**Kick-off memo: two-arm mobile manipulator for research laboratories**

Our laboratory customers study how robots hand objects to each other. They need two identical modular seven-axis arms with three-finger hands. One arm rides on a wheeled platform. The other is bolted to a low bench, and the platform parks in front of it. We expect to build 20 sets a year.

**Arms and hands**
- Payload is 5 kg at the tool flange, hand included. Shoulder to flange is at least 700 mm.
- Main joints turn at 20°/s or faster. Pitch joints swing 100° each way and roll joints 160°.
- The tool flange is ISO 9409-1-50-4-M6.
- The hands grip round objects and flat-sided boxes, and feel where an object touches.
- The bench arm must lift our 2.5 kg demonstration weight (119 mm across, 114 mm high) off the platform's deck. The weight will stand about 400 mm from the arm's base. The bench face is 135 mm above the floor, and we drill it to your pattern.

**Platform**
- The base is at most 800 mm long and 650 mm wide, wheels included. The deck is 300 to 400 mm above the floor.
- It drives at 1 m/s or more on indoor floors sloping up to 3°. It must not tip on them in any arm pose with full payload.
- It runs on 24 V for 3 hours at a mean 300 W. The bench arm has its own 24 V cabinet.

**Safety and use**
- A person approaching from any side stops the platform and its arm.
- No arm may sag when power fails, and no hand may drop its object in a stop.
- One person must be able to free someone who is trapped.
- Use is indoors. No grease may reach the samples.
- The whole set weighs under 150 kg, for the van's tail lift.

**Cost**
- Works cost aim: 90,000 euros a set. There is no budget for tooling that serves one piece only.

Processes and suppliers are open.

The designer's answer:

**What the joints must carry**

The worst case is an arm held out level. The hand takes 1.95 kg of the payload, which leaves 3.05 kg in the fingers, about 195 mm beyond the flange. I estimate 9.6 kg of arm beyond the shoulder, centred 0.40 m out.

- Shoulder: 3.05 × 9.81 × 1.01 + 1.95 × 9.81 × 0.89 + 9.6 × 9.81 × 0.40 = about 85 N m.
- Elbow, in the same way: about 41 N m.
- Wrist: about 18 N m.

**1. One joint design in four sizes**

Seven special joints would mean seven sets of drawings and spares. One size throughout is simpler, but five shoulder-sized joints of 5 kg beyond the shoulder raise its load to about 165 N m. The reducer's full-life torque is 137 N m. So the modules step down: two of 132 mm (A), two of 112 mm (B), two of 90 mm (C) and one of 75 mm (D). Shoulder to flange comes to 338 + 291 + 182.5 = 811.5 mm.

**2. A small motor beside a hollow shaft**

The harness must pass through each joint. A ring motor driving the 160:1 strain wave gear directly would need 85 / (160 × 0.7) = 0.76 N m without a rest. A spur stage lets a cheaper 42 mm motor of 0.32 N m stand beside the shaft. Continuous torque, at 65 % efficiency:

| Size | Working | Rated | Load | Speed |
|---|---|---|---|---|
| A | 0.32 × 1,049 × 0.65 = 218 N m | 216 | 85 | 25°/s |
| B | 0.115 × 1,129 × 0.65 = 84 N m | 81 | 41 | 24°/s |
| C | 0.06 × 631 × 0.65 = 25 N m | 21 | 18 | 25°/s |
| D | 0.025 × 300 × 0.65 = 4.9 N m | 4.5 | 30 N up to 150 mm off axis | 50°/s |

Each motor shaft has a brake that closes without power. Through the gearing, the shoulder's holds 0.35 × 1,049 = 367 N m.

**3. One crossed roller bearing per joint**

It takes thrust, radial load and tilt in 13 mm of length, where a spread pair of ball bearings would lengthen every joint. At the shoulder's 240 N m peak, the bearing below it carries 2 × 240 / 0.0742 = 6.5 kN of its 24.3 kN. A lip seal at the output and an O-ring at the rear cover keep the grease in.

The drive's reaction goes from the circular spline to the motor plate, then through three dogs into the rear cover. In A and B, pins help the screws carry it.

**4. Brackets in two pieces**

Each pitch joint lies between two L-shaped brackets. An A bracket milled in one piece needs a block of 130 × 184 × 155 mm, or 10 kg of aluminium. Split into a cheek and a foot, it needs about 5 kg, and cutters reach every pocket. Hollow dowels 88 mm apart carry the pitch torque across the joint: 240 / 0.088 = 2.7 kN each.

**5. A hand with two turning fingers**

Three fixed fingers suit round objects but meet a box badly. Here the thumb is fixed, and one motor turns the other two fingers in opposite directions. Four equal gears at 22 mm centres span the 66 mm between their roots. Each finger has two servos and two tactile pads.

On the demonstration weight, the root servo's 2.1 N m acts over about 100 mm and gives some 21 N a finger. Three fingers hold 24.5 N if friction reaches 0.4. A friction grip should hold twice its load, so the test must show about 0.8, or the root servos must be stronger, and the knuckles that they fill larger.

**6. A platform that resists its own arm**

Two driven wheels and one castor always touch the floor. A fourth wheel would need springing, which lets the arm sway. An arm in the middle would take the deck, so it stands over the tail.

Against it, two 13 kg lead batteries lie close to the axle, and a steel bar of 30 × 344 × 140 mm, 11.3 kg, sits in the nose. Lithium cells cost more, and the weight saved would have to return as steel. Each wheel gives 14 N m, so both push with 2 × 14 / 0.122 = 230 N. A 3° slope needs about 55 N.

**7. Stopping without dropping anything**

- One scanner looks out under the deck to front and sides. A second hangs through the floor and covers the rear.
- Scanners and stop buttons open the drive and brake supplies together. The logic supply stays live and feeds the fingers' grip.
- Two held buttons have a feed of their own. One frees the wheels. The other frees the arm's brakes, so that one person can move it slowly.
- The bench arm's cabinet isn't in the model; it needs a safety relay, a stop button and a release button of its own.

**8. One harness through the arm**

Ten loose, fine-stranded cores run through the hollow shafts from board to board. A connector in each foot parts them. An acetal guard covers the cheek's groove where the module's rim sweeps past. A cable outside the arm would snag over 360° of roll.

**Making it at 20 sets a year**

This means 80 modules each of A, B and C, and 40 of D. Castings would need tooling for every size and would still be machined on their seats.

- Housings, covers, flanges and plates: turned 6061, then drilled and milled.
- Bearing clamps and centre tubes: turned C45.
- Joint gears: hobbed and case-hardened 16MnCr5.
- Cheeks, feet, palm and finger links: milled 6061.
- Chassis: laser-cut, folded steel, welded and then powder-coated.
- Deck, top plate and pedestal walls: laser-cut aluminium.
- Bought: reducers, bearings, motors, brakes, encoders, finger servos, pads, wheel drives, castor, scanners, batteries and electronics boxes.

**Assembly and service**

1. Build each module on the bench: seal, main bearing, output flange and ring nut, then reducer, motor plate, motor, board and rear cover.
2. Weld and coat the chassis. Fit lower scanner, counterweight, drives, electronics and batteries, covering each battery pole before touching the next.
3. Fit top plate, upper scanner, pedestal posts and castor. Add the pedestal with the first module, and plug in through its open sides.
4. Close the pedestal, hatch and deck.
5. Build each arm upward. The bench arm takes twelve M6 screws from below, on a 102 mm circle round a 60 mm hole. Lay the lead in the cheek's groove and screw on its guard before fitting the cheek.
6. Screw the adapter to the flange, plug in the finished hand and slip it over.

For service, the deck and hatch lift off to reach the batteries. The reducer comes apart cold, because a nut clamps its small bearings.

**Check against the brief**

- Payload 5 kg: met on continuous torque at every loaded joint; the wrist is tightest, at 18 of 21 N m.
- Reach 700 mm: met, 811.5 mm.
- Joint speed 20°/s: met, 24°/s at the slowest.
- Swing ±100° pitch and ±160° roll: met, ±120° pitch and ±180° roll. There are no hard stops; the controller alone keeps the limits. A fault could wind up the harness, so stops or an independent limit have to be added.
- Tool flange: met in hole pattern, diameters, pin and recess; the standard's fits, h8 on 63 mm and H7 on 31.5 mm, still have to be specified. A recess of 4 mm would hold a 6 mm spigot off the face, so it is 6.5 mm deep, and the cable sleeve ends at its floor. That leaves a web of 3.5 mm round the journal, with the screws 10 mm further out. A hand jammed at the fingertips with 250 N puts 56 N m on it: 56,000 / (π × 15²) × 10 / 2 × 6 / 3.5² = 194 MPa, and the alloy yields at about 240 MPa.
- Lifting the weight: reach met. With the hand pointing down, the wrist is about 550 mm from the shoulder, or 570 mm after a 30 mm lift, and 629 mm is available. Grip to be tested.
- Gripping boxes and sensing touch: provided, to be tested.
- Base size 800 × 650 mm: met, 686 mm long with the castor trailing and 556 mm over the tyres.
- Deck height 300 to 400 mm: met, 359 mm.
- Driving speed 1 m/s: met, 560 × π / 180 × 0.122 = 1.19 m/s.
- Tipping: to be tested. I estimate 40 mm of margin, or a 7° slope, at full reach with the castor at its worst. The platform drives with its arm drawn in. Braking at 230 N acts like a 12° slope, so an interlock in the computer blocks the wheel drives while the arm is out, and keeps the arm in while they run; whether one fault can undo it has to be tested. The amplifiers cap driving and braking at that force, since the drives' 35 N m peak would act like 29°; whether the platform, arm drawn in, stands 12° on top of the floor's 3° has to be tested.
- Three hours at 300 W: missed. Nominal 960 Wh gives 3.2 h, but lead cells rated over 20 hours give about a quarter less at this rate, or some 2.4 h. The batteries must hold 900 / (0.75 × 24) = 50 Ah and, as that quarter is a guess, a tenth more: 55 Ah. The front one has only 12 mm to the scanner above it, so scanner and deck may have to rise; frame and clamp have to be worked out again.
- Person detection, grip through a stop and manual release: to be tested. With the platform parked, the bench arm stands 350 mm ahead of the upper scanner, whose fields have to be worked out round it.
- No sag on power failure: met on brake torque, 367 against 85 N m in A, 0.14 × 1,129 = 158 against 41 in B, 0.08 × 631 = 50 against 18 in C and 0.04 × 300 = 12 against 4.5 in D.
- Grease: sealed at outputs and covers, to be tested. At the motor plates and the turning fingers only ball bearings hold it back, and these must be ordered with seals.
- Mass under 150 kg: not shown yet. The pieces add up to about 128 kg, or about 138 kg with the larger batteries, at 13 × 55 / 40 = 18 kg each. That battery mass is a guess and the bench arm's cabinet isn't counted; both have to be settled.
- Cost: not costed; parts and hours have to be added up before release. Shared modules, side motors, lead batteries, split brackets and tool-free processes serve it.

The hand may jam while the shoulder pushes, with the upper arm rolled 90° so that the elbow can't give way. At the 372 N m that an A joint could give, the first B bearing would see about 11.6 kN against its 10.6 kN rating, the first C bearing about 8.8 kN against 8.4 kN and the D bearing about 5.2 kN against 3.8 kN. So the drive boards cap the A joints at 240 N m, which leaves about 7.5, 5.7 and 3.4 kN with the arm straight.

A bent arm pushes harder. With the elbow at 45°, the fingers lie 0.668 × sin 45° = 0.47 m from the axis that rolls the upper arm, and that B joint's 176 N m pushes them with some 370 N. The first C bearing would see about 8.8 kN and the D bearing about 5.2 kN, and the tool flange's web would reach about 260 MPa and yield. So the controller limits the hand's push to 250 N, which leaves about 6 and 3.5 kN; whether motor current shows a jam soon enough has to be tested. At the fingertips, 218 mm from the flange, 250 N would still put 3.9 kN on the D bearing, so this limit has to come down.

Two more weak spots remain. The platform's arm is strong enough to pull the platform over, since 40 mm of margin under some 1,050 N is only 42 N m. The controller limits how hard that arm pulls on anything fixed, and how hard the bench arm pulls on it in a handover; whether motor current shows this soon enough has to be tested. And an A joint's peak takes 8.4 A of the arm's 15 A fuse, a B joint's 6 A, so the computer lets no other A or B joint peak with an A joint.

The model that follows still has the 40 Ah batteries and the 2.1 N m root servos, and lacks the driving interlock and the push and pull limits. The larger batteries, a proven grip and tested safeguards against tipping and jamming all hold up its release.

design.py (build123d, millimetres) builds the pieces and their assembly, and ends with product, the parts list, where each made piece names the folder of its shop programs. Its other words: bodies: what moves as one, the first standing still; joins: how the copies of a body hold; joints: a tree, each at 0 in the pose drawn; couples: gears, screws, belts and cables; cables: drawn only; order: each copy with the way it comes from, and how far; show: about six seconds of the product at work; stands: false if it is held, hung or bolted down; mounted: what a wall, door or bench holds; yearly: how many are made in a year; spec: the ratings, loads, sizes and flows of such a product; drives: what moves each axis; tools: tool points with their payload; tolerances: datums, sizes and fits that matter, by piece. Part 1 of 4:

FILE: design.py
"""Two modular seven-axis arms with three-finger hands: one on a wheeled platform, one bolted down in front of it."""

import math
from collections import defaultdict
from types import SimpleNamespace

from build123d import *


# ------------------------------------------------------------------ standard parts
PITCH = {2: 0.4, 2.5: 0.45, 3: 0.5, 4: 0.7, 5: 0.8, 6: 1, 8: 1.25}  # ISO metric coarse
TAP_DRILL = {2: 1.6, 2.5: 2.05, 3: 2.5, 4: 3.3, 5: 4.2, 6: 5, 8: 6.8}
CLEAR = {2: 2.4, 2.5: 2.9, 3: 3.4, 4: 4.5, 5: 5.5, 6: 6.6, 8: 9}  # ISO 273 medium
HEAD = {2: 3.8, 2.5: 4.5, 3: 5.5, 4: 7, 5: 8.5, 6: 10, 8: 13}  # ISO 4762
COUNTERBORE = {2: 4.2, 2.5: 5, 3: 6, 4: 7.5, 5: 9, 6: 10.6, 8: 14}
HEX_KEY = {2: 1.5, 2.5: 2, 3: 2.5, 4: 3, 5: 4, 6: 5, 8: 6}
SUNK_HEAD = 2.24  # ISO 10642, times the thread
BALL_BEARING = {6800: (10, 19, 5), 6801: (12, 21, 5), 6802: (15, 24, 5), 6804: (20, 32, 7)}
PILOT_PLAY = 0.04  # off the diameter of a spigot
PRESS = 0.04  # on the diameter of a shaft that is pressed into aluminium
BEARING_FIT = 0.008  # the same for a ball bearing's outer ring
BOND_GAP = 0.03  # off the diameter of a seat that retaining compound holds
SLIP = 0.012  # off the diameter of a seat whose bearings are clamped endwise
PIN_PLAY = 0.05  # on the hole that slips over a dowel
FLAT = 0.6  # depth of a driving flat
LEAD_IN, HOLE_LEAD = 0.4, 0.3
BACKLASH = 0.05  # off each tooth

# ------------------------------------------------------------------ rotary modules
# z runs from the rear face to the output face
WALL = 2.5
MOUNTS = 12  # screws at each end of a module
DOWEL_ANGLE = 165
DOWEL_LENGTH, DOWEL_PROUD = {3: 6, 4: 8, 6: 10}, 2.5  # by diameter; the pilot enters before the dowel
PILOT_HEIGHT = 3
TIE_ANGLES = (45, 135, 225, 315)
# The joint's reaction runs from the circular spline through its pins into the motor plate, and through three dogs into the rear cover.
DOG = SimpleNamespace(angles=(105, 225, 345), height=4.5, tip=0.5, play=0.1, rim=5, slot=5.5, corner=2.1)
SPLINE_HOLES = 12
SPLINE_PINS, BOSS_PINS = (15, 195), (22.5, 202.5)  # angles, in sizes A and B
PIN_SLOT = 1  # by which the motor plate's slots are longer than wide
RUNNING_GAP = 0.5
SEAL_LIP = 4  # the housing's wall in front of the main bearing
SEAL_WIDTH, SEAL_GRIP = 3, 0.3
JOURNAL_END = 3  # the flange's journal stands this far out of the main bearing; it is threaded for the clamp, and its end is the flexspline's seat
CLAMP = SimpleNamespace(thick=2.7, pitch=0.5, holes=4)  # the ring nut on that thread
CLAMP_GAP = 0.2  # the main bearing's outer ring stands proud of the housing by this, so that the spline seat squeezes it
PINION_KEY = SimpleNamespace(length=2.5, play=0.1)  # the end of a pinion's bore that takes the flat on the motor's shaft
SPLINE_LIP = 2.5
SPIGOT = (3, 6)  # the rear cover's: wall, least length
COVER_PLAY = 0.12  # off that spigot's diameter
CORD = 1.5  # O-ring
COVER_FLOOR = 2
SHIM = 1
SLEEVE = (0.75, 3)  # the cable sleeve in the hollow shaft: wall, flare
GROMMET = (1.2, 0.3)  # in the rear cover: wall, squeeze
RING, RING_PITCH = (2, 4), 0.5  # output encoder ring: wall, width; its thread on the centre tube
READER = (7, 9, 4)
LOBE_ANGLE = 105  # the motor's two screw lobes, about its own axis
LEAD_ANGLE = 140  # where the leads leave motor, brake and encoder
BOARD_THICK = 1.6
STANDOFF_STUD = 6
PLUG_HEIGHT = 2.5  # of a lead's middle over the board
CABLE_TIE = (2.5, 1)  # wide, thick
# Along -x from the axis: bend is where the harness starts to turn up the hollow shaft, tie where it is tied down, plug where it enters its socket.
LARGE_BOARD = SimpleNamespace(name="large", bore=12, radius=48, edge=8, posts=44, angles=(85, 155, 275), screw=3, notch=44, harness=5, bend=15, tie=16.5, plug=20,
                              tip=(3, 22.5), sensor=(-9, -17))
SMALL_BOARD = SimpleNamespace(name="small", bore=9, radius=28.7, edge=6.5, posts=25.5, angles=(82, 180, 278), screw=2.5, notch=26, harness=3.5, bend=11, tie=12.3, plug=14.5,
                              tip=(3, 15), sensor=(-9.5, -13.5))


def module_size(**given):
    """A module's given sizes, and the levels and radii that follow from them."""
    s = SimpleNamespace(**given)
    s.radius, s.bore = s.diameter / 2, s.diameter / 2 - WALL
    s.disc_back = s.length - s.disc
    s.front = s.disc_back - RUNNING_GAP
    s.bearing_front = s.front - SEAL_LIP
    s.bearing_back = s.bearing_front - s.bearing[2]
    s.seal_bore = round(s.rollers / 2 + 2)
    s.seal = round(max(s.seal_bore - 4, s.bearing[0] / 2 + 2.5))  # also the shoulder for the main bearing's inner ring
    s.clamp = math.floor(s.rollers - 1) / 2
    s.housing_floor = s.bearing_back + CLAMP_GAP
    s.cup_bottom = s.bearing_back - JOURNAL_END
    s.cup_wall = 0.012 * s.cup
    s.boss_back = s.cup_bottom - round(7 * s.cup_wall, 1)
    s.spline_back = s.cup_bottom - s.cup_length
    s.spline_front = s.spline_back + s.spline_width
    s.gear_front = s.spline_back - 1.5
    s.gear_back = s.gear_front - s.gear_width
    s.plate_front = s.gear_back - SHIM
    s.tube, s.race, s.race_width = BALL_BEARING[s.ball_bearing]
    s.race_seat, s.hub_seat = s.race - BEARING_FIT, s.hub - BOND_GAP
    s.plate_back = s.plate_front - s.race_width - RUNNING_GAP
    s.rim_back = max(s.plate_back, s.seam + SPIGOT[1] + RUNNING_GAP)
    s.spigot_end = s.rim_back - RUNNING_GAP
    s.tube_end = s.plate_back - RING[1] - RUNNING_GAP
    s.spacer = round(s.spline_front - s.gear_back - 2 * s.race_width, 1)
    s.offset = s.gear_module * (s.pinion_teeth + s.gear_teeth) / 2
    s.pinion_tip = s.gear_module * (s.pinion_teeth + 2) / 2
    s.motor_pilot = 2 * s.pinion_tip + 0.5
    s.gear_room = round(max(s.offset + s.motor_pilot / 2 + 0.2, s.cup / 2 + 0.8), 1)
    s.motor_back = s.plate_back - s.motor[1]
    s.brake_back = s.motor_back - s.brake_length
    s.board_front = s.plate_back - s.standoff
    s.board_back = s.board_front - BOARD_THICK
    s.harness = s.board.harness
    s.ratio = s.reduction * s.gear_teeth / s.pinion_teeth
    return s


# reducer_torque is the gear's torque for its full life at 2000 rpm; rated and peak lie within its limits for mean and repeated peak torque.
# rated is what the motor gives without a rest, through both stages at 65 %. A's board caps its peak, to spare the bearings further out. pin: diameter and length of the pins in circular spline and flexspline.
A = module_size(
    name="A", diameter=132, length=140, step=(116, 26), seam=58, circle=51, mount=(6, 14), dowel=4, pilot=30, disc=9, floor=9, tie=(5, 65), dog=16, passage=16,
    bearing=(60, 90, 13), rollers=74.2, bearing_kn=24.3, bearing_grams=300, ball_bearing=6804,
    frame=32, reduction=160, cup=81.28, cup_length=37.8, spline=110, spline_width=14, spline_circle=50, spline_screw=(5, 65), reducer_grams=850, reducer_torque=137,
    boss=(26, 52), boss_circle=20, boss_screws=8, boss_screw=(8, 25), pin=(5, 20), pin_circle=22.5, collar=4, hub=38, gear_module=0.5, gear_teeth=118, pinion_teeth=18, gear_width=6,
    motor=(42, 36), motor_shaft=5, motor_torque=0.32, motor_rpm=4400, motor_grams=260, motor_screw=(3, 55), motor_lead=3.5, brake_length=10, brake_torque=0.35, brake_grams=70, ear=1.5,
    board=LARGE_BOARD, standoff=30, rated=216, peak=240, speed=25)
B = module_size(
    name="B", diameter=112, length=110, step=(104, 17), seam=26, circle=44, mount=(5, 12), dowel=4, pilot=23, disc=7.5, floor=7.5, tie=(4, 45), dog=16, passage=12,
    bearing=(40, 65, 10), rollers=52, bearing_kn=10.6, bearing_grams=160, ball_bearing=6802,
    frame=25, reduction=160, cup=63.5, cup_length=31.8, spline=85, spline_width=10, spline_circle=37.5, spline_screw=(4, 55), reducer_grams=400, reducer_torque=67,
    boss=(20, 40), boss_circle=15, boss_screws=8, boss_screw=(6, 20), pin=(4, 16), pin_circle=17, collar=3, hub=30, gear_module=0.4, gear_teeth=127, pinion_teeth=18, gear_width=5,
    motor=(38, 22), motor_shaft=4, motor_torque=0.115, motor_rpm=4600, motor_grams=125, motor_screw=(3, 40), motor_lead=2.8, brake_length=9, brake_torque=0.14, brake_grams=48, ear=2,
    board=LARGE_BOARD, standoff=15, rated=81, peak=176, speed=24)
C = module_size(
    name="C", diameter=90, length=96, step=(80, 18), seam=30, circle=33, mount=(4, 10), dowel=3, pilot=21.5, disc=6, floor=6, tie=(3, 35), dog=10, passage=9.5,
    bearing=(30, 55, 10), rollers=42.1, bearing_kn=8.36, bearing_grams=120, ball_bearing=6801,
    frame=20, reduction=160, cup=50.8, cup_length=28.8, spline=70, spline_width=7.5, spline_circle=31, spline_screw=(3, 50), reducer_grams=255, reducer_torque=40,
    boss=(16, 32), boss_circle=12, boss_screws=8, boss_screw=(4, 16), pin=None, collar=2.5, hub=26, gear_module=0.5, gear_teeth=71, pinion_teeth=18, gear_width=4.5,
    motor=(27, 16), motor_shaft=4, motor_torque=0.06, motor_rpm=2700, motor_grams=48, motor_screw=(2.5, 30), motor_lead=2, brake_length=7.5, brake_torque=0.08, brake_grams=18, ear=1.5,
    board=SMALL_BOARD, standoff=15, rated=21, peak=41, speed=25)
D = module_size(
    name="D", diameter=75, length=94.5, step=(64, 13), seam=28, circle=26, mount=(3, 10), dowel=3, pilot=16, disc=10, floor=6, tie=(3, 35), dog=6, passage=8,
    bearing=(25, 41, 8), rollers=32.7, bearing_kn=3.83, bearing_grams=50, ball_bearing=6800,
    frame=17, reduction=100, cup=43.18, cup_length=27.9, spline=60, spline_width=6.5, spline_circle=27, spline_screw=(3, 45), reducer_grams=140, reducer_torque=24,
    boss=(11, 27), boss_circle=9.5, boss_screws=6, boss_screw=(3, 16), pin=None, collar=2.5, hub=23, gear_module=0.5, gear_teeth=54, pinion_teeth=18, gear_width=4,
    motor=(21, 13), motor_shaft=3, motor_torque=0.025, motor_rpm=2500, motor_grams=24, motor_screw=(2.5, 25), motor_lead=2, brake_length=6, brake_torque=0.04, brake_grams=9, ear=1.5,
    board=SMALL_BOARD, standoff=15, rated=4.5, peak=9.6, speed=50)
TOOL_FLANGE = SimpleNamespace(diameter=63, circle=25, screw=6, recess=31.5, depth=6.5, dowel=6)  # ISO 9409-1-50-4-M6, on size D

# ------------------------------------------------------------------ brackets: a ribbed cheek screwed to a ribbed foot
RIB = 2.6
RIM = 3
CHEEK_RIBS = (45, 75, 105, 165)  # to each side of the tongue
SPINE_ANGLE = 15  # the two ribs that run on up the tongue
CHEEK_DOWEL = 135
CHEEK_CORNER = 2.6
WINDOW_LEDGE = 0.3
TONGUE_RECESS = 3  # round the slots, so that spine and rim run on to the tongue's end
SPINE_HOLE = (3, 12)  # diameter, and how far short of the eye
FOOT_RIBS = (30, 90)  # to each side of the point furthest from the cheek
CABLE_SLOT, CABLE_ROOF = 7, 1.6  # the harness's groove under the cheek's spine
GUARD = SimpleNamespace(size=(19, 26), thick=2, corner=3.2, play=0.2, screws=(6, 7))  # closes that groove over the module's rim; screws: aside, and outside the rim
EYE = 9  # the hole at the groove's end: the harness bends under it, toward the foot, and doesn't pass it
FOOT_SLOT, SLOT_FLOOR = 9.2, 6.5  # the harness's way through the foot, open to the top
CONNECTOR = SimpleNamespace(size=(9, 22, 13), inside=3.5, collar=(12, 1.2), gap=(-1.2, 2.8))  # in a foot's slot, measured from its bore
BUSH = SimpleNamespace(length=8, press=0.012, play=0.03)  # hollow dowels round a cheek's two outer screws carry the pitch torque into the foot
BRACKET = {  # reach: pitch axis to the roll module's face; gusset: along the cheek, out from the cheek, out along the foot; fin: its thickness;
    # screw: length of the middle one, and of the outer two
    "A": SimpleNamespace(reach=121, radius=62.5, hub=20, thick=14, floor=5.5, width=104, end=(119, 105), window=43, bar=82, spine=13, slots=((21, 86, 108), (33, 86, 104)), slot=7,
                         eye=100, screws=((-44, 98), (0, 112), (44, 98)), screw=(20, 25), bush=9, back=36, gusset=(36, 34, 57), fin=5),
    "B": SimpleNamespace(reach=107, radius=53, hub=18, thick=13, floor=5, width=84, end=(101, 92), window=36, bar=74, spine=10, slots=((16, 77, 91), (25, 77, 89)), slot=6,
                         eye=82, screws=((-35, 86), (0, 94), (35, 86)), screw=(16, 20), bush=8, back=31, gusset=(30, 26, 43), fin=4.5),
    "C": SimpleNamespace(reach=88, radius=43, hub=16, thick=12, floor=4.5, width=64, end=(84, 76), window=0, bar=60, spine=8.5, slots=((15.5, 63, 76),), slot=6,
                         eye=67, screws=((-25.5, 70), (0, 78), (25.5, 70)), screw=(16, 20), bush=8, back=27, gusset=(23, 21, 37), fin=4),
}
FOOT = {  # by pitch module and roll module: radius, height of the rim, floor, back wall, pocket corners, and from the axis to the solid corners round the outer screws
    "AA": (65, 11, 5.5, 14, 4.2, 63), "AB": (52, 10, 5, 14, 4.2, 50), "BB": (54.5, 9, 5, 7.5, 4.2, 50.5),
    "BC": (42, 8, 4.5, 11, 3.2, 40), "CC": (44, 8, 4.5, 11, 3.2, 39.5), "CD": (32, 7, 4.5, 11, 3.2, 30),
}
RING_TILT = (0.95, 0.72)  # height of a foot's ring toward and away from the cheek, as a share of the back wall

# ------------------------------------------------------------------ hand: z runs from the tool flange to the fingers
FINGER_SPACING = 66
FINGER_CIRCLE = FINGER_SPACING / math.sqrt(3)
LOBE = 19.5
NECK = (36, 28)  # radius at the flange, length of the cone
LOBE_GROOVES = SimpleNamespace(levels=(36, 41, 46), width=1.5, depth=0.8)  # across the tip of each lobe
HAND_ROOM, LOBE_FLOOR = 32, 30
ADAPTER = SimpleNamespace(radius=34.5, thick=10, bore=24, level=6.6, screws=((60, 4), (180, 0), (300, -4)))  # in the neck; screws: angle, and how far aside
BODY_LENGTH, PALM_LIP, PALM_FACE, PALM_ROUND = 54, 2, 64, 4
PALM_SCREWS, PALM_BOSS = 33, 4  # radius of their circle, and of their bosses
HATCH = SimpleNamespace(size=(44, 30), at=25, thick=1.5, screws=18.5, window=(16, 10))
KNUCKLE_HEIGHT, KNUCKLE, KNUCKLE_NECK = 21, 13, 9
FINGER_WIDTH, FORK_GAP, BARREL_WIDTH = 24, 17, 16.4
INNER_LINK, OUTER_LINK = 75, 58
INNER_BACK, OUTER_BACK, FINGER_FACE, PAD = 10.5, 9, -7, 3
# A knuckle servo's barrel is the knuckle itself, and holds the reducer. Its motor lies along the finger, in a pod that fills half of the inner link.
# reach: from the axis to the pod's end; mounts: the screws through the link's floor, from the axis; play: of the output in the fork, and of the pod in the link
SERVO = SimpleNamespace(output=17, screws=6, reach=35, mounts=(20, 32), play=0.16)
FLEX, FLEX_WIDTH = 0.3, 4.5  # the fingers' flat cables: eight ways at 0.5 mm
FLEX_GROOVE = SimpleNamespace(flat=FLEX_WIDTH + 0.5, corner=3.2, depth=0.7)  # inside one ear of each fork
FINGER_CHANNEL = SimpleNamespace(width=19, floor=2, slot=(9, 3.2))  # the inside of the inner link; slot: for the pad's cable
BACK_COVER = SimpleNamespace(length=51, thick=1.5, corner=3, screws=(21, 7.5))  # screws: along and across, from its middle
STRIP = SimpleNamespace(length=42, width=9, thick=0.8, recess=0.4)
SWIVEL = SimpleNamespace(module=1, teeth=22, width=5, front=51, shaft=10, spigot=9, bore=5, pin=4, cross_pin=(1.5, 6), motor=(16, 25), motor_screws=5.5)
SWIVEL_PLATE = SimpleNamespace(radius=28.5, thick=3, post=10, posts=((0, 22), (0, -22), (22, 0)), lead=(4, -11, 8))  # lead: x, y and size of the encoder lead's hole
SWIVEL_ENCODER = SimpleNamespace(ring=(11, 3), reader=(12, 9, 3.5), screw=14.5)  # on the idler; screw: from its axis
THUMB_COLLAR, THUMB_PIN = 11, SimpleNamespace(d=3, length=10, at=8.3)
# The swivel motor stands on the board's +x; fingers: the angles of the flat cables' sockets
HAND_BOARD = SimpleNamespace(name="hand", radius=28.7, posts=25.5, angles=(40, 150, 270), screw=2.5, standoff=15, harness=3.5, bend=11, tie=12.3, plug=14.5,
                             tip=(8, 12), count=(4, -5), sensor=(-8, 8), fingers=(210, 315, 90), sockets=18)

# ------------------------------------------------------------------ platform: the front is at -x
NOSE, NOSE_HALF, SHOULDER, HALF_WIDTH, WAIST, TAIL, TAIL_HALF = -196, 179, -137, 246, 140, 422, 79
TOP, TOP_THICK = 300, 6
SKIRT = SimpleNamespace(thick=2, nose=140, shoulder=202, side=123, low=84, tail=196, arch=140, slope=(100, 129, 209))  # lower edges; slope: where they turn along the taper
TUB = SimpleNamespace(thick=3, bottom=85, half=196, front=-158, rear=212, flange=16, ramp=60)
SHELF = SimpleNamespace(thick=4, top=200)
AXLE = (-30, 122)
TYRE = SimpleNamespace(diameter=244, width=74, middle=241, bead=100, stretch=2.5, bead_width=50, shoulder=35, sipes=44)  # on a 4-inch rim
WHEEL_RIM = SimpleNamespace(flange=57, thick=3, dish=(47, 42), web=(234, 254), room=38, screws=45.5, cap=(30, 6))
WHEEL_DRIVE = SimpleNamespace(gear=(60, 80), motor=(60, 86), motor_at=148, pilot=40, screws=26, shaft=16, collar=20, key=(5, 16))
CASTOR = SimpleNamespace(x=374, trail=40, swing=-45, wheel=152, width=40, hub=86, plate=(85, 100, 4), screws=(60, 80))
DECK = SimpleNamespace(top=359, thick=4, front=-188, front_half=178, shoulder=-140, half=227, waist=142)
DECK_POSTS = ((210, 0), (-38, 0), (30, 112), (30, -112))  # all stand in the upper scanner's blind quarter
PEDESTAL = SimpleNamespace(x=333, length=170, width=150, top=461, plate=4, lid=8, post=20, side_screws=(316, 440), end_screws=(326, 432), middle=378)
BATTERY_HATCH = SimpleNamespace(x=(-45, 203), y=(-126, 170), lap=12, thick=4, screws=(-80, 140))  # under the deck, whose posts stand on it
GRILLE = SimpleNamespace(diameter=137, thick=3, opening=96, screws=55)
TOP_SCREWS = (-27, 110)  # x of the screws into the flanges of the tub
FRONT_SCREW = (-132, 141)  # into a tab of the bulkhead
BULKHEAD = SimpleNamespace(bottom=148, tab=26)  # across the tub, behind the nose
COUNTERWEIGHT = SimpleNamespace(size=(30, 344, 140), screws=((135, 170), (135, 256)))  # flat bar in the nose, against the arm over the tail; screws: y, z
DISPLAY = SimpleNamespace(at=(303, -105), size=(62, 22), slot_at=(197, -169), slot=(20, 6))
BATTERY = SimpleNamespace(size=(197, 165, 170), x=14.5, rods=108, rod=200)  # one behind the other, over the axle, where they weigh most against tipping
BATTERY_PLAY = 2.5  # in the frame, on each battery's length and width: their cases are sold to +-2
BATTERY_CLAMP = SimpleNamespace(width=40, thick=8, end=12)  # of insulating laminate, midway between the poles
SCANNER = SimpleNamespace(x=-100, body=70, bottom=270, shoulder=318, head=64, top=350, flange=(96, 3), screws=(25, 42))  # it looks out under the deck, and is blind toward +x
LOW_SCANNER = SimpleNamespace(at=(-109, 143), standoff=16)  # a second one hangs through the tub's floor and scans 70 mm over the ground; it is blind toward the tyre beside it
WEIGHT = SimpleNamespace(at=(-55, 22), diameter=119, height=74, neck=(28, 92), knob=(50, 114), hole=(16, 12), way_in=45, lift=30)
BENCH_BASE = (-450, -26, 135)  # the free arm's mounting face

POSE = {
    "platform": SimpleNamespace(axes=(21, -10, 0, -45.3, 0, -117.4, 87), fingers=((10, 56), (18, 58), (24, 62))),
    "bench": SimpleNamespace(axes=(3, 20.2, 0, 45, 0, 115.3, 83), fingers=((48, 74), (46, 53), (55, 68))),
}
PAYLOAD, HAND_MASS = 5, 1.95  # kg; the payload is rated at the flange, and the hand is part of it
PITCH_RANGE, ROLL_RANGE, FINGER_RANGE, SWIVEL_RANGE = 120, 180, 90, (-60, 30)

# ------------------------------------------------------------------ modelling helpers
UP, DOWN = (0, 0, 1), (0, 0, -1)
ON_BASE = (Align.CENTER, Align.CENTER, Align.MIN)
HANGING = (Align.CENTER, Align.CENTER, Align.MAX)


def polar(radius, angle, z=0):
    return (radius * math.cos(math.radians(angle)), radius * math.sin(math.radians(angle)), z)


def circle_of(radius, count, z, start=0):
    return [polar(radius, start + 360 * k / count, z) for k in range(count)]


def mirrored(half):
    return [*half, *((x, -y) for x, y in reversed(half))]


def broken(corners):
    """The points of a closed outline whose corners are (u, v) or (u, v, chamfer)."""
    points = []
    for k, corner in enumerate(corners):
        if len(corner) == 2:
            points.append(tuple(corner))
            continue
        for other in (corners[k - 1], corners[(k + 1) % len(corners)]):
            share = corner[2] / math.dist(corner[:2], other[:2])
            points.append((corner[0] + (other[0] - corner[0]) * share, corner[1] + (other[1] - corner[1]) * share))
    return points


def outline(corners, plane=Plane.XY):
    """A sketch of straight lines."""
    points = broken(corners)
    if sum(a[0] * b[1] - b[0] * a[1] for a, b in zip(points, points[1:] + points[:1])) < 0:
        points.reverse()
    with BuildSketch(plane) as sketch:
        Polygon(*points, align=None)
    return sketch.sketch


def section(corners):
    """The half section of a round piece, as (radius, z)."""
    return outline(corners, Plane.XZ)


def ring_section(inner, outer, z0, z1, edge=0.2):
    return section([(inner, z0, edge), (outer, z0, edge), (outer, z1, edge), (inner, z1, edge)])


def cornered(sketch, radius, ledge=0):
    """Pockets with their corners rounded for the cutter, and set in by a ledge."""
    inner = [face.outer_wire().offset_2d(-radius - ledge, Kind.INTERSECTION) for face in sketch.faces()]
    faces = [Face(wire.offset_2d(radius, Kind.ARC)) for wire in inner]
    return Sketch([face if face.normal_at().Z > 0 else -face for face in faces])


def holes(kind, d, depth, points, along=DOWN, blind=False, head=None, sunk=False, lead=HOLE_LEAD):
    """A pattern of holes. kind: drill, ream, bore (to a flat floor), tap or clear (for the screw M d); head: depth of a counterbore; lead: the chamfer of a fit."""
    return SimpleNamespace(kind=kind, d=d, size=CLEAR[d] if kind == "clear" else d, depth=depth, points=points, along=along, blind=blind, head=head, sunk=sunk,
                           lead=lead if kind in ("ream", "bore") else 0)


def dowel_hole(d, at, along=DOWN):
    """Blind, so that the pin stops at its height."""
    return holes("ream", d, DOWEL_LENGTH[d] - DOWEL_PROUD, [at], along, blind=True)


def drill(patterns):
    """Cuts patterns of holes into the part that is being built."""
    for h in patterns:
        with Locations(*(Plane(p, z_dir=-Vector(h.along)).location for p in h.points)):
            Cylinder(h.size / 2, h.depth, align=HANGING, mode=Mode.SUBTRACT)
            if h.blind and h.kind == "tap":
                Cylinder(TAP_DRILL[h.d] / 2, h.depth + 2 * PITCH[h.d], align=HANGING, mode=Mode.SUBTRACT)
            if h.head:
                Cylinder(COUNTERBORE[h.d] / 2, h.head, align=HANGING, mode=Mode.SUBTRACT)
            if h.lead:
                Cone(h.size / 2, h.size / 2 + h.lead, h.lead, align=HANGING, mode=Mode.SUBTRACT)
            if h.sunk:
                Cone(0.5, SUNK_HEAD * h.d / 2, SUNK_HEAD * h.d / 2 - 0.5, align=HANGING, mode=Mode.SUBTRACT)


def plate_of(face, thick, patterns):
    with BuildPart() as plate:
        extrude(face, amount=thick, dir=UP)
        drill(patterns)
    return plate.part


def threads(patterns):
    return [{"male": False, "d": h.d, "pitch": PITCH[h.d], "from": list(p), "to": list(Vector(p) + Vector(h.along) * h.depth)} for h in patterns if h.kind == "tap" for p in h.points]


def teeth(module, count, z):
    """The outline of an involute spur gear of 20 degrees, with a tooth on +x."""
    pitch, alpha = module * count / 2, math.radians(20)
    base, tip, root = pitch * math.cos(alpha), pitch + module, pitch - 1.25 * module
    involute = lambda r: math.tan(math.acos(base / r)) - math.acos(base / r)
    half = lambda r: math.degrees((math.pi * module / 2 - BACKLASH) / (2 * pitch) + involute(pitch) - involute(max(r, base)))
    start, edges = max(root, base), []
    for k in range(count):
        flank = lambda side, r, n=k: polar(r, 360 * n / count + side * half(r), z)
        for side in (-1, 1):
            edges += [Edge.make_line(flank(side, root), flank(side, start))] if start > root else []
            edges.append(Edge.make_three_point_arc(flank(side, start), flank(side, (start + tip) / 2), flank(side, tip)))
        edges += [Edge.make_line(flank(-1, tip), flank(1, tip)), Edge.make_line(flank(1, root), flank(-1, root, k + 1))]
    return Face(Wire(edges))


# ------------------------------------------------------------------ standard parts
def make_cap_screw(d, length):
    with BuildPart() as screw:
        revolve(section([(0, -length), (d / 2, -length, 0.1 * d), (d / 2, 0), (HEAD[d] / 2, 0), (HEAD[d] / 2, d, 0.08 * d), (0, d)]), Axis.Z)
        with BuildSketch(Plane.XY.offset(d)):
            RegularPolygon(HEX_KEY[d] / 2, 6, major_radius=False)
        extrude(amount=-0.55 * d, mode=Mode.SUBTRACT)
    return screw.part


def make_sunk_screw(d, length):
    with BuildPart() as screw:
        revolve(section([(0, -length), (d / 2, -length, 0.1 * d), (d / 2, (1 - SUNK_HEAD) * d / 2), (SUNK_HEAD * d / 2, 0), (0, 0)]), Axis.Z)
        with BuildSketch():
            RegularPolygon(0.31 * d, 6, major_radius=False)
        extrude(amount=-0.4 * d, mode=Mode.SUBTRACT)
    return screw.part


def make_threaded_rod(d, length):
    with BuildPart() as rod:
        revolve(section([(0, -length), (d / 2, -length, 0.1 * d), (d / 2, 0, 0.1 * d), (0, 0)]), Axis.Z)
    return rod.part


def make_nut(d, across_flats, height):
    with BuildPart() as nut:
        with BuildSketch():
            RegularPolygon(across_flats / 2, 6, major_radius=False)
            Circle(d / 2, mode=Mode.SUBTRACT)
        extrude(amount=height)
    return nut.part


def make_lock_nut(d, across_flats, height, whole):
    with BuildPart() as nut:
        add(make_nut(d, across_flats, height))
        revolve(section([(d / 2, height), (0.47 * across_flats, height), (0.47 * across_flats, whole, 0.7), (d / 2, whole)]), Axis.Z)
    return nut.part


def make_washer(bore, outside, thick):
    with BuildPart() as washer:
        Cylinder(outside / 2, thick, align=ON_BASE)
        Hole(bore / 2)
    return washer.part


def make_dowel(d, length):
    with BuildPart() as pin:
        revolve(section([(0, 0), (d / 2, 0, 0.1 * d), (d / 2, length, 0.1 * d), (0, length)]), Axis.Z)
    return pin.part


def make_standoff(d, length):
    with BuildPart() as standoff:
        with BuildSketch():
            RegularPolygon((d + 2.5) / 2, 6, major_radius=False)
        extrude(amount=length)
        Cylinder(d / 2, STANDOFF_STUD, align=HANGING)
        with Locations((0, 0, length)):
            Cylinder(d / 2, STANDOFF_STUD + 1, align=HANGING, mode=Mode.SUBTRACT)
    return standoff.part


def make_ball_bearing_ring(number, inner):
    bore, outside, width = BALL_BEARING[number]
    split = bore / 2 + 0.16 * (outside - bore)
    with BuildPart() as ring:
        revolve(ring_section(bore / 2, split, 0, width) if inner else ring_section(split + 0.1, outside / 2, 0, width), Axis.Z)
    return ring.part


def make_shim(bore, thick=SHIM):
    return make_washer(bore + 0.1, bore + 2.8, thick)


def make_cable_tie(board):
    """Through the board's two slots, and round the harness on its faces; z = 0 is the board's back."""
    (wide, thick), bundle = CABLE_TIE, board.harness
    back, front = -bundle - 0.1, BOARD_THICK + (bundle / 2 if board is HAND_BOARD else bundle + 0.1)
    with BuildPart() as tie:
        with BuildSketch(Plane.YZ):
            with Locations((0, (back + front) / 2)):
                SlotOverall(front - back + 2 * thick, bundle + 2 * thick, rotation=90)
                SlotOverall(front - back, bundle, rotation=90, mode=Mode.SUBTRACT)
            with Locations((bundle / 2 + 0.1, -0.5)):
                Rectangle(3, 3.5, align=(Align.MIN, Align.MAX))
        extrude(amount=wide / 2, both=True)
    return tie.part


# ------------------------------------------------------------------ rotary module: made pieces
def housing_section(s):
    rim = [(s.radius, s.front, 0.5)] if s is D else [(s.radius, s.length - RUNNING_GAP, 0.6), (s.bore, s.length - RUNNING_GAP), (s.bore, s.front)]
    floor = s.housing_floor
    return [(s.bore, s.seam, LEAD_IN), (s.radius, s.seam, 0.5), *rim, (s.seal_bore, s.front, LEAD_IN), (s.seal_bore, s.bearing_front), (s.bearing[1] / 2, s.bearing_front),
            (s.bearing[1] / 2, floor, LEAD_IN), (s.bore - 0.5, floor), (s.bore - 0.5, floor - 5), (s.bore, floor - 6)]


def post_points(board, z):
    return [polar(board.posts, angle, z) for angle in board.angles]


def spline_screws(s, z):
    """A screw goes into each hole of the circular spline that no standoff stands over."""
    room = (COUNTERBORE[s.spline_screw[0]] + s.board.screw) / 2 + 1
    return [p for p in circle_of(s.spline_circle, SPLINE_HOLES, z) if all(math.dist(p, post) > room for post in post_points(s.board, z))]


def boss_screws(s, z):
    return circle_of(s.boss_circle, s.boss_screws, z)


def spline_pins(s, z):
    return [polar(s.spline_circle, angle, z) for angle in SPLINE_PINS]


def boss_pins(s, z):
    return [polar(s.pin_circle, angle, z) for angle in BOSS_PINS]


def housing_holes(s):
    return [holes("tap", s.spline_screw[0], s.front - s.housing_floor, spline_screws(s, s.front))]


def make_housing(s):
    with BuildPart() as housing:
        revolve(section(housing_section(s)), Axis.Z)
        drill(housing_holes(s))
    return housing.part


def groove_bottom(s):
    return s.bore - 0.8 * CORD


def rear_cover_section(s):
    step, rise = s.step[0] / 2, s.step[1]
    spigot, end, room = s.bore - COVER_PLAY / 2, s.spigot_end, s.bore - SPIGOT[0]
    inside = [(room, rise + 2 * WALL), (step - WALL, rise + 2 * WALL)] if room > step - WALL else []
    groove = [(spigot, s.seam + 2), (groove_bottom(s), s.seam + 2), (groove_bottom(s), s.seam + 4), (spigot, s.seam + 4)]
    dogs = [(spigot, end - DOG.tip), (spigot - DOG.tip, end), (spigot - DOG.tip, end + DOG.height, 0.3), (room, end + DOG.height, 0.3)]
    relief, mouth = s.circle - s.mount[0] / 2 - 2.5, s.board.bore
    return [(mouth, -PILOT_HEIGHT, 1), (s.pilot - PILOT_PLAY / 2, -PILOT_HEIGHT, LEAD_IN), (s.pilot - PILOT_PLAY / 2, 0), (step, 0, 0.8), (step, rise), (s.radius, rise, 1.5),
            (s.radius, s.seam, 0.5), (spigot, s.seam), *groove, *dogs, *inside, (step - WALL, s.floor), (relief, s.floor), (relief, COVER_FLOOR), (mouth, COVER_FLOOR, 1)]


def tie_points(s, z):
    return [polar(s.circle, angle, z) for angle in TIE_ANGLES]


def rear_cover_holes(s):
    return [holes("tap", s.mount[0], s.floor, circle_of(s.circle, MOUNTS, 0), UP), holes("clear", s.tie[0], s.floor, tie_points(s, 0), UP, head=s.tie[0] + 0.2),
            dowel_hole(s.dowel, polar(s.circle, DOWEL_ANGLE), UP)]


def make_rear_cover(s):
    half, end = s.dog / 2, s.spigot_end
    dog = outline([(-half, end), (half, end), (half, end + DOG.height, DOG.tip), (-half, end + DOG.height, DOG.tip)], Plane.YZ)
    with BuildPart() as cover:
        revolve(section(rear_cover_section(s)), Axis.Z)
        with BuildPart(mode=Mode.SUBTRACT):  # the spigot's end is milled away between the dogs
            with Locations((0, 0, end)):
                Cylinder(s.radius, DOG.height, align=ON_BASE)
            for angle in DOG.angles:
                extrude(dog.rotate(Axis.Z, angle), amount=s.diameter, dir=polar(1, angle), mode=Mode.SUBTRACT)
        drill(rear_cover_holes(s))
    return cover.part


def output_flange_section(s):
    if s is D:
        recess = s.length - TOOL_FLANGE.depth
        face = [(TOOL_FLANGE.diameter / 2, s.disc_back, LEAD_IN), (TOOL_FLANGE.diameter / 2, s.length, 0.8), (TOOL_FLANGE.recess / 2, s.length, LEAD_IN), (TOOL_FLANGE.recess / 2, recess), (s.passage / 2, recess, SLEEVE[1])]
    else:
        rim, pilot, top = s.bore - RUNNING_GAP, s.pilot - PILOT_PLAY / 2, s.length + PILOT_HEIGHT
        face = [(rim, s.disc_back, LEAD_IN), (rim, s.length, LEAD_IN), (pilot, s.length), (pilot, top, LEAD_IN), (s.passage / 2, top, SLEEVE[1])]
    seat = s.bearing_back + 3.5
    return [(s.boss[0] / 2, s.cup_bottom, 0.3), (s.bearing[0] / 2, s.cup_bottom, LEAD_IN), (s.bearing[0] / 2, s.bearing_front), (s.seal, s.bearing_front, 0.2), (s.seal, s.disc_back),
            *face, (s.passage / 2, seat), (s.boss[0] / 2, seat)]


def boss_pin_end(s):
    return s.boss_back + RUNNING_GAP + s.pin[1]


def output_flange_holes(s):
    d, length = s.boss_screw
    depth = round(s.boss_back - s.collar + length - s.cup_bottom + 1.5 * PITCH[d], 1)
    hub = [holes("tap", d, depth, boss_screws(s, s.cup_bottom), UP, blind=True)]
    if s.pin:
        hub.append(holes("ream", s.pin[0], boss_pin_end(s) - s.cup_bottom, boss_pins(s, s.cup_bottom), UP, blind=True))
    if s is D:
        return [*hub, holes("tap", TOOL_FLANGE.screw, s.disc, circle_of(TOOL_FLANGE.circle, 4, s.length, 45)), dowel_hole(TOOL_FLANGE.dowel, polar(TOOL_FLANGE.circle, 0, s.length))]
    return [*hub, holes("tap", s.mount[0], s.disc, circle_of(s.circle, MOUNTS, s.length)), dowel_hole(s.dowel, polar(s.circle, DOWEL_ANGLE, s.length))]


def make_output_flange(s):
    """The flexspline is screwed and pinned straight onto the end of its journal."""
    with BuildPart() as flange:
        revolve(section(output_flange_section(s)), Axis.Z)
        drill(output_flange_holes(s))
    return flange.part


def bearing_clamp_section(s):
    bore, back = s.bearing[0] / 2, s.bearing_back - CLAMP.thick
    return [(bore, back), (s.clamp, back), (s.clamp, s.bearing_back, 0.3), (bore, s.bearing_back, 0.2)]


def bearing_clamp_holes(s):
    """For a pin socket."""
    wide = s.clamp - s.bearing[0] / 2
    return [holes("drill", math.floor(wide) / 2, CLAMP.thick, circle_of(s.clamp - wide / 2, CLAMP.holes, s.bearing_back))]


def make_bearing_clamp(s):
    """A ring nut, set with thread lock, that holds the main bearing's inner ring against the flange's shoulder. It ends short of the flexspline, and takes none of its screws' force."""
    with BuildPart() as clamp:
        revolve(section(bearing_clamp_section(s)), Axis.Z)
        drill(bearing_clamp_holes(s))
    return clamp.part


def spline_seat_section(s):
    front, back, room = s.bearing_back, s.spline_front - SPLINE_LIP, round(s.cup / 2 + 0.8, 1)
    pilot, outside = s.bore - 0.5 - PILOT_PLAY / 2, s.spline / 2 + 1.5
    lip = [(s.seal_bore, front, 0.3), (s.seal_bore, front - 2.2), (room - 2.5, front - 2.2), (room, front - 4.7)] if room > s.bearing[1] / 2 - 2.5 else [(room, front, 0.3)]
    return [(outside, back, 0.3), (outside, front - 3.5), (pilot, front - 3.5, 0.2), (pilot, front, 0.3), *lip, (room, s.spline_front), (s.spline / 2, s.spline_front), (s.spline / 2, back, 0.3)]


def spline_seat_holes(s):
    return [holes("clear", s.spline_screw[0], s.bearing_back - s.spline_front, spline_screws(s, s.bearing_back))]


def make_spline_seat(s):
    """Centres the circular spline, and clamps the main bearing's outer ring."""
    with BuildPart() as seat:
        revolve(section(spline_seat_section(s)), Axis.Z)
        drill(spline_seat_holes(s))
    return seat.part


def centre_tube_section(s):
    spigot, collar, end, seat = s.boss[0] / 2 - PILOT_PLAY / 2, s.boss_back - s.collar, s.bearing_back + 3, (s.tube - SLIP) / 2
    return [(s.passage / 2, s.tube_end, 0.3), (seat, s.tube_end, 0.3), (seat, s.spline_front), (s.tube / 2 + 1.2, s.spline_front), (s.tube / 2 + 1.2, collar),
            (s.boss[1] / 2, collar, 0.3), (s.boss[1] / 2, s.boss_back, 0.5), (spigot, s.boss_back), (spigot, end, LEAD_IN), (s.passage / 2, end, 0.3)]


def centre_tube_holes(s):
    return [holes("clear", s.boss_screw[0], s.collar, boss_screws(s, s.boss_back))]


def make_centre_tube(s):
    """The hollow shaft: its collar clamps the flexspline, and the output encoder's ring is screwed onto its far end."""
    with BuildPart() as tube:
        revolve(section(centre_tube_section(s)), Axis.Z)
        drill(centre_tube_holes(s))
    return tube.part


def hollow_gear_section(s, rim):
    seat, hub = s.race_seat / 2, s.hub_seat / 2
    near, far = s.gear_back + s.race_width, s.spline_front - s.race_width
    return [(seat, s.gear_back, 0.3), (rim, s.gear_back), (rim, s.gear_front), (s.hub / 2 + 1, s.gear_front), (s.hub / 2 + 1, s.spline_back), (hub, s.spline_back), (hub, s.spline_front, LEAD_IN),
            (seat, s.spline_front, 0.3), (seat, far), (seat - 1.2, far), (seat - 1.2, near), (seat, near)]


def make_hollow_gear(s):
    """The first stage's wheel. A flat on its hub drives the wave generator, which is bonded on: a press would close the bearing seat under it."""
    with BuildPart() as gear:
        extrude(teeth(s.gear_module, s.gear_teeth, s.gear_back), amount=s.gear_width, dir=UP)
        Hole(s.hub / 2 + 0.5, 2 * s.length)
        revolve(section(hollow_gear_section(s, s.hub / 2 + 1.2)), Axis.Z)
        with Locations((s.hub_seat / 2 - FLAT, 0, s.spline_back)):
            Box(2 * FLAT, s.hub, s.spline_width, align=(Align.MIN, Align.CENTER, Align.MIN), mode=Mode.SUBTRACT)
    return gear.part


def pinion_width(s):
    return s.gear_width + 1


def pinion_key(s):
    """The D that the flat on the motor's shaft drives."""
    with BuildSketch() as key:
        Circle((s.motor_shaft + PINION_KEY.play) / 2)
        split(bisect_by=Plane.YZ.offset((s.motor_shaft + PINION_KEY.play) / 2 - FLAT), keep=Keep.BOTTOM)
    return key.sketch


def make_pinion(s):
    """It slips onto a plain h6 shaft up to the end of the flat, and is bonded: the ground seat centres it, and the flat carries the torque of motor and brake."""
    seat = pinion_width(s) - PINION_KEY.length
    with BuildPart() as pinion:
        extrude(teeth(s.gear_module, s.pinion_teeth, 0), amount=pinion_width(s), dir=UP)
        drill([holes("bore", s.motor_shaft + BOND_GAP, seat, [(0, 0, 0)], UP, blind=True)])
        extrude(Pos(0, 0, seat) * pinion_key(s), amount=PINION_KEY.length, dir=UP, mode=Mode.SUBTRACT)
    return pinion.part


def motor_plate_section(s):
    outside, lip, rim = max(s.spline / 2 + 1.5, s.circle + 4), s.spline_back + SPLINE_LIP, s.bore - 0.2
    back = [(outside, s.plate_back, LEAD_IN), (outside, s.rim_back)] if s.rim_back > s.plate_back else []
    return [(s.race_seat / 2, s.plate_back, 0.3), *back, (rim, s.rim_back, 0.3), (rim, s.rim_back + DOG.rim, LEAD_IN), (outside, s.rim_back + DOG.rim), (outside, lip, 0.3),
            (s.spline / 2, lip, 0.3), (s.spline / 2, s.spline_back), (s.gear_room, s.spline_back), (s.gear_room, s.plate_front), (s.race_seat / 2, s.plate_front, 0.3)]


def dog_slots(s):
    """Their round corners lie inside the dogs, which so bear on flat flanks."""
    bottom = math.sqrt((s.bore - SPIGOT[0]) ** 2 - (s.dog / 2) ** 2) - DOG.corner
    with BuildSketch() as slots:
        with Locations(*(Rot(0, 0, angle) * Pos(bottom, 0) for angle in DOG.angles)):
            RectangleRounded(4 * SPIGOT[0], s.dog + DOG.play, DOG.corner, align=(Align.MIN, Align.CENTER))
    return slots.sketch


def pin_slots(s):
    """They run radially: the plate's lip centres it on the circular spline, and the pins take torque only."""
    with BuildSketch() as slots:
        with Locations(*(Rot(0, 0, angle) * Pos(s.spline_circle, 0) for angle in SPLINE_PINS)):
            SlotCenterToCenter(PIN_SLOT, s.pin[0] + DOG.play)
    return slots.sketch


def pin_slot_depth(s):
    return s.pin[1] / 2 + RUNNING_GAP


def lobe_radius(s):
    return s.motor[0] / 2 + s.motor_screw[0] / 2 + 1.2


def lobe_points(s, z, centre=0):
    return [tuple(Vector(centre, 0) + Vector(polar(lobe_radius(s), side * LOBE_ANGLE, z))) for side in (1, -1)]


def reader_screw(s, z):
    return (-(s.race / 2 + 3.5), 0, z)


def motor_plate_holes(s):
    floor, rim, d = s.plate_front - s.plate_back, s.spline_back - s.plate_back, s.spline_screw[0]
    in_rim = s.board.posts > s.gear_room
    return [holes("clear", d, rim, spline_screws(s, s.plate_back), UP, head=d + 0.2),
            holes("tap", s.tie[0], rim + SPLINE_LIP * (s.circle + s.tie[0] / 2 > s.spline / 2), tie_points(s, s.plate_back), UP),
            holes("ream", s.motor_pilot, floor, [(s.offset, 0, s.plate_back)], UP, lead=0), holes("tap", s.motor_screw[0], floor, lobe_points(s, s.plate_back, s.offset), UP),
            holes("tap", s.board.screw, STANDOFF_STUD + 1.5 if in_rim else floor, post_points(s.board, s.plate_back), UP, blind=in_rim),
            holes("tap", 2.5, floor, [reader_screw(s, s.plate_back)], UP)]


def make_motor_plate(s):
    """Closes the greased room, sets the first stage's centre distance, and hands the reducer's reaction to the cover's dogs."""
    with BuildPart() as plate:
        revolve(section(motor_plate_section(s)), Axis.Z)
        extrude(dog_slots(s), amount=s.rim_back + DOG.slot, dir=UP, mode=Mode.SUBTRACT)
        if s.pin:
            extrude(Pos(0, 0, s.spline_back) * pin_slots(s), amount=pin_slot_depth(s), dir=DOWN, mode=Mode.SUBTRACT)
        drill(motor_plate_holes(s))
    return plate.part


BOARD_NOTCH = 2.8  # radius, round the tie screws


def board_holes(board):
    """For the standoffs' screws, and a slot for the cable tie on each side of the harness."""
    wide, thick = CABLE_TIE[0] + 1.5, CABLE_TIE[1] + 0.3
    with BuildSketch() as sketch:
        with Locations(*post_points(board, 0)):
            Circle(board.screw / 2 + 0.1)
        with Locations(*((-board.tie, side * (board.harness + thick) / 2) for side in (1, -1))):
            SlotOverall(wide, thick)
    return sketch.sketch


def make_drive_board(board):
    """C-shaped round the bore: controller, CAN, three-phase bridge and brake switch."""
    with BuildPart() as bare:
        with BuildSketch():
            Circle(board.radius)
            Circle(board.bore, mode=Mode.SUBTRACT)
            with Locations((board.edge, 0)):
                Rectangle(board.radius, 3 * board.radius, align=(Align.MIN, Align.CENTER), mode=Mode.SUBTRACT)
            for angle in TIE_ANGLES[1:3]:
                with Locations(polar(board.notch + BOARD_NOTCH, angle)):
                    SlotCenterToCenter(2 * BOARD_NOTCH, 2 * BOARD_NOTCH, rotation=angle, mode=Mode.SUBTRACT)
            add(board_holes(board), mode=Mode.SUBTRACT)
        extrude(amount=BOARD_THICK)
    return bare.part


# ------------------------------------------------------------------ rotary module: bought units
def make_main_bearing_ring(s, inner):
    track, roller, middle = s.rollers / 2, 0.26 * s.bearing[2], s.bearing_back + s.bearing[2] / 2
    if inner:
        corners = [(s.bearing[0] / 2, s.bearing_back, 0.4), (track - 0.25, s.bearing_back), (track - 0.25, middle - roller), (track + roller - 0.25, middle), (track - 0.25, middle + roller),
                   (track - 0.25, s.bearing_front), (s.bearing[0] / 2, s.bearing_front, 0.4)]
    else:
        corners = [(s.bearing[1] / 2, s.bearing_back, 0.4), (track + 0.25, s.bearing_back), (track + 0.25, middle - roller + 0.3), (track + roller - 0.05, middle), (track + 0.25, middle + roller - 0.3),
                   (track + 0.25, s.bearing_front), (s.bearing[1] / 2, s.bearing_front, 0.4)]
    with BuildPart() as ring:
        revolve(section(corners), Axis.Z)
    return ring.part


def make_lip_seal(s):
    front, back, lip, rim = s.front, s.front - SEAL_WIDTH, s.seal - SEAL_GRIP, s.seal_bore + SEAL_GRIP / 2
    with BuildPart() as seal:
        revolve(section([(rim, back), (rim, front), (s.seal + 1.2, front), (lip, back + 1), (lip, back + 0.5), (s.seal + 1, back + 0.5), (s.seal_bore - 1.6, front - 1),
                         (s.seal_bore - 1, front - 1), (s.seal_bore - 1, back)]), Axis.Z)
    return seal.part


def make_cover_o_ring(s):
    with BuildPart() as ring:
        Torus(groove_bottom(s) + CORD / 2, CORD / 2)
    return ring.part


def make_cover_grommet(board):
    """Flush with the cover's pilot: its lip lies in the mouth's chamfer."""
    mouth, inner, seat = board.bore, board.bore - GROMMET[0], board.bore + GROMMET[1]
    with BuildPart() as grommet:
        revolve(section([(inner, -PILOT_HEIGHT, 0.5), (mouth + 1, -PILOT_HEIGHT), (seat, 1 - PILOT_HEIGHT), (seat, COVER_FLOOR), (mouth + 2.5, COVER_FLOOR), (mouth + 2.5, COVER_FLOOR + 1, 0.5),
                         (inner, COVER_FLOOR + 1, 0.5)]), Axis.Z)
    return grommet.part


def make_cable_sleeve(s):
    """Lines the hollow shaft, which turns round the harness."""
    outer, (wall, flare) = s.passage / 2 - 0.05, SLEEVE
    back, top = s.tube_end - 0.5, s.length + (-TOOL_FLANGE.depth if s is D else PILOT_HEIGHT)
    with BuildPart() as sleeve:
        revolve(section([(outer - wall, back, 0.2), (outer, back, 0.2), (outer, top - flare), (outer + flare, top), (outer + flare - 1, top), (outer - wall, top - flare + 1 - wall)]), Axis.Z)
    return sleeve.part


def make_circular_spline(s):
    with BuildPart() as spline:
        revolve(ring_section(0.501 * s.cup, s.spline / 2, s.spline_back, s.spline_front, 0.5), Axis.Z)  # the fine teeth are drawn as a smooth face
        drill([holes("clear", s.spline_screw[0], s.spline_width, circle_of(s.spline_circle, SPLINE_HOLES, s.spline_front))])
        if s.pin:
            drill([holes("ream", s.pin[0], s.spline_width, spline_pins(s, s.spline_back), UP)])
    return spline.part


def make_flexspline(s):
    r, t, boss, z = 0.4965 * s.cup, s.cup_wall, s.boss[1] / 2, s.cup_bottom
    with BuildPart() as cup:
        revolve(section([(s.boss[0] / 2, z), (boss, z), (boss, z - t / 2), (r - 4 * t, z - t / 2), (r - t / 2, z - 4 * t), (r - t / 2, s.spline_front + t), (r, s.spline_front), (r, s.spline_back),
                         (r - 1.5 * t, s.spline_back), (r - 1.5 * t, z - 4.5 * t), (r - 4.5 * t, z - 1.5 * t), (boss, z - 1.5 * t), (boss, s.boss_back), (s.boss[0] / 2, s.boss_back)]), Axis.Z)
        drill([holes("clear", s.boss_screw[0], z - s.boss_back, boss_screws(s, z))])
        if s.pin:
            drill([holes("ream", s.pin[0] + PIN_PLAY, z - s.boss_back, boss_pins(s, z))])
    return cup.part


def flat_key(bore, back, front):
    """What fills a bore where its shaft has the flat."""
    with BuildPart() as key:
        revolve(section([(0, back), (bore / 2 + 0.5, back), (bore / 2 + 0.5, front), (0, front)]), Axis.Z)
        split(bisect_by=Plane.YZ.offset(bore / 2 - FLAT))
    return key.part


def make_wave_generator(s):
    """The cam with its thin bearing, bored out for the hollow gear's hub."""
    race, ball, back = 0.41 * s.cup, 0.028 * s.cup, s.spline_back
    with BuildPart() as cam:
        revolve(section([(s.hub / 2, back, 0.3), (race - ball, back), (race - ball, back + ball), (race + ball, back + ball), (race + ball, back), (0.475 * s.cup, back, 0.3),
                         (0.475 * s.cup, s.spline_front - 0.3, 0.3), (s.hub / 2, s.spline_front - 0.3)]), Axis.Z)
        add(flat_key(s.hub, back, s.spline_front - 0.3))
    return cam.part


def lobed(s, radius):
    """The outline that motor, brake and encoder share: round, with a lobe for each screw."""
    with BuildSketch() as sketch:
        Circle(radius)
        for x, y, _ in lobe_points(s, 0):
            with Locations((x / 2, y / 2)):
                SlotCenterToCenter(lobe_radius(s), HEAD[s.motor_screw[0]] + 0.4, rotation=math.degrees(math.atan2(y, x)))
        with Locations(*lobe_points(s, 0)):
            Circle(s.motor_screw[0] / 2 + 0.15, mode=Mode.SUBTRACT)
    return sketch.sketch


def rotor_radius(s):
    return 0.36 * s.motor[0]

def make_motor_stator(s):
    """Housed stator; its front face is z = 0, and its body lies toward -z."""
    pilot = (s.motor_pilot - PILOT_PLAY) / 2
    with BuildPart() as stator:
        extrude(lobed(s, s.motor[0] / 2), amount=s.motor[1], dir=DOWN)
        revolve(section([(0, 0), (pilot, 0), (pilot, 2, LEAD_IN), (0, 2)]), Axis.Z)
        with Locations((0, 0, -1.5)):
            Cylinder(rotor_radius(s) + 0.3, s.motor[1] - 3, align=HANGING, mode=Mode.SUBTRACT)
        Hole(s.motor_shaft / 2 + 0.05)
    return stator.part


def make_motor_rotor(s):
    shaft, front, back = s.motor_shaft / 2, s.gear_front + 0.5 - s.plate_back, -s.motor[1] - s.brake_length - 2.5
    with BuildPart() as rotor:
        revolve(section([(0, back), (shaft, back, 0.2), (shaft, 2 - s.motor[1]), (rotor_radius(s), 2 - s.motor[1]), (rotor_radius(s), -2), (shaft, -2), (shaft, front, 0.2), (0, front)]), Axis.Z)
        for z, length in ((-s.motor[1], s.brake_length + 3), (front, PINION_KEY.length)):  # flats for the brake and the pinion
            with Locations((shaft - FLAT, 0, z)):
                Box(2 * FLAT, s.motor_shaft, length, align=(Align.MIN, Align.CENTER, Align.MAX), mode=Mode.SUBTRACT)
    return rotor.part


def make_brake_magnet(s):
    with BuildPart() as magnet:
        extrude(lobed(s, s.motor[0] / 2 - 1), amount=s.brake_length, dir=DOWN)
        with Locations((0, 0, -1.3)):
            Cylinder(s.motor[0] / 2 - 2.5, 1.9, align=HANGING, mode=Mode.SUBTRACT)
        Hole(s.motor_shaft / 2 + 1.6)
    return magnet.part


def make_brake_disc(s):
    bore, hub, rim = (s.motor_shaft + BOND_GAP) / 2, s.motor_shaft / 2 + 1.3, s.motor[0] / 2 - 3
    with BuildPart() as disc:
        revolve(section([(bore, -0.5), (hub, -0.5), (hub, -1.5), (rim, -1.5), (rim, -3), (hub, -3), (hub, 0.5 - s.brake_length), (bore, 0.5 - s.brake_length)]), Axis.Z)
        add(flat_key(2 * bore, 0.5 - s.brake_length, -0.5))
    return disc.part


def make_motor_encoder_reader(s):
    with BuildPart() as reader:
        extrude(lobed(s, s.motor_shaft / 2 + 4), amount=s.ear, dir=DOWN)
        Cylinder(s.motor_shaft / 2 + 3.5, 3.6, align=HANGING)
        Cylinder(s.motor_shaft / 2 + 2.3, 2.8, align=HANGING, mode=Mode.SUBTRACT)
    return reader.part


def make_motor_encoder_magnet(s):
    with BuildPart() as magnet:
        revolve(ring_section((s.motor_shaft + BOND_GAP) / 2, s.motor_shaft / 2 + 2, -2.4, -0.3, 0.1), Axis.Z)
    return magnet.part


def make_output_encoder_ring(s):
    """It is also the nut that clamps the three ball bearings' inner rings on the centre tube, so that the reducer comes apart cold."""
    bore, back, face = s.tube / 2, s.tube_end + 0.3, s.plate_back + RUNNING_GAP
    with BuildPart() as ring:
        revolve(section([(bore, back), (bore + RING[0], back), (bore + RING[0], face - 1), (bore + 1.3, face - 1), (bore + 1.3, face), (bore, face)]), Axis.Z)
        with Locations((0, 0, back)):  # notches for a socket spanner
            Box(2, 2 * s.race, 1, align=ON_BASE, mode=Mode.SUBTRACT)
    return ring.part


def make_output_encoder_reader(s):
    near, screw = s.tube / 2 + RING[0] + 0.3, reader_screw(s, s.plate_back)
    with BuildPart() as reader:
        with Locations((-near, 0, s.plate_back)):
            Box(-screw[0] - near + READER[0] / 2, READER[1], READER[2], align=(Align.MAX, Align.CENTER, Align.MAX))
        drill([holes("clear", 2.5, READER[2], [screw])])
    return reader.part


# ------------------------------------------------------------------ brackets
def cheek_outline(s, inset=0):
    """The pitch axis is the origin, and the tongue points along +y."""
    b = BRACKET[s.name]
    half = b.width / 2 - inset
    with BuildSketch() as sketch:
        with BuildLine():
            Polyline((half, b.end[1]), (half, 0), (-half, 0), (-half, b.end[1]))
            ThreePointArc((-half, b.end[1]), (0, b.end[0]), (half, b.end[1]))
        make_face()
        Circle(b.radius - inset)
        if not inset:
            fillet([v for v in sketch.vertices() if 1 < v.Y < b.radius], 9)
            fillet([v for v in sketch.vertices() if abs(v.Y - b.end[1]) < 0.01], 3)
    return sketch.sketch


def spine_knee(s):
    return BRACKET[s.name].spine / math.tan(math.radians(SPINE_ANGLE))


def cheek_pockets(s, radius=None):
    """The pockets between the ribs; with a radius, only the windows inside it."""
    b = BRACKET[s.name]
    with BuildSketch() as sketch:
        if radius:
            Circle(radius)
        else:
            add(cheek_outline(s, RIM))
        Circle(s.pilot + RIB, mode=Mode.SUBTRACT)
        for side in (1, -1):
            for angle in CHEEK_RIBS:
                with Locations(Rot(0, 0, side * angle)):
                    Rectangle(RIB, b.reach, align=(Align.CENTER, Align.MIN), mode=Mode.SUBTRACT)
        add(outline(mirrored([(0, RIB / 2), (spine_knee(s), b.spine + RIB / 2), (b.bar, b.spine + RIB / 2), (b.bar, b.width), (b.reach, b.width)])).rotate(Axis.Z, 90), mode=Mode.SUBTRACT)
    return cornered(sketch.sketch, CHEEK_CORNER, WINDOW_LEDGE if radius else 0)


def spine_pocket(s):
    b = BRACKET[s.name]
    with BuildSketch() as sketch:
        add(outline(mirrored([(s.pilot, s.pilot * math.tan(math.radians(SPINE_ANGLE)) - RIB / 2), (spine_knee(s), b.spine - RIB / 2), (b.eye + EYE / 2 + 1, b.spine - RIB / 2)])).rotate(Axis.Z, 90))
        Circle(s.pilot + RIB, mode=Mode.SUBTRACT)
    return cornered(sketch.sketch, CHEEK_CORNER)


def tongue_recesses(s):
    b = BRACKET[s.name]
    (x, y), boss, inner, outer = b.screws[-1], COUNTERBORE[s.mount[0]] / 2 + 1.2, b.spine + RIB / 2, b.width / 2 - RIM
    end = lambda u: b.end[0] - (b.end[0] - b.end[1]) * (2 * u / b.width) ** 2 - RIM
    corners = [(inner, b.bar - 8), (outer, b.bar - 8), (outer, y - boss), (x - boss, y - boss, boss / 2), (x - boss, end(x - boss)), (inner, end(inner))]
    with BuildSketch() as sketch:
        for side in (1, -1):
            add(outline([(side * u, *rest) for u, *rest in corners]))
    return cornered(sketch.sketch, CHEEK_CORNER)


def cheek_slots(s):
    b = BRACKET[s.name]
    with BuildSketch() as sketch:
        for x, y0, y1 in b.slots:
            with Locations((x, (y0 + y1) / 2), (-x, (y0 + y1) / 2)):
                SlotOverall(y1 - y0, b.slot, rotation=90)
    return sketch.sketch


def cable_groove(s):
    start, end = s.pilot - 2, BRACKET[s.name].eye
    with BuildSketch() as sketch:
        with Locations((0, (start + end) / 2)):
            SlotCenterToCenter(end - start, CABLE_SLOT, rotation=90)
    return sketch.sketch


def groove_depth(s):
    return PILOT_HEIGHT + s.harness + 1.2


def guard_face(play=0):
    with BuildSketch() as face:
        RectangleRounded(*(side + 2 * play for side in GUARD.size), GUARD.corner + play)
    return face.sketch


def guard_screws(y, z):
    return [(side * GUARD.screws[0], y + GUARD.screws[1], z) for side in (1, -1)]


def guard_holes():
    return [holes("clear", 2, GUARD.thick, guard_screws(0, 0), UP, sunk=True)]


def make_cable_guard():
    """Lies sunk in a cheek's inner face, and keeps the harness in its groove where the module's rim sweeps past."""
    return plate_of(guard_face(), GUARD.thick, guard_holes())


def guard_seat(s):
    return Pos(0, s.radius) * guard_face(GUARD.play)
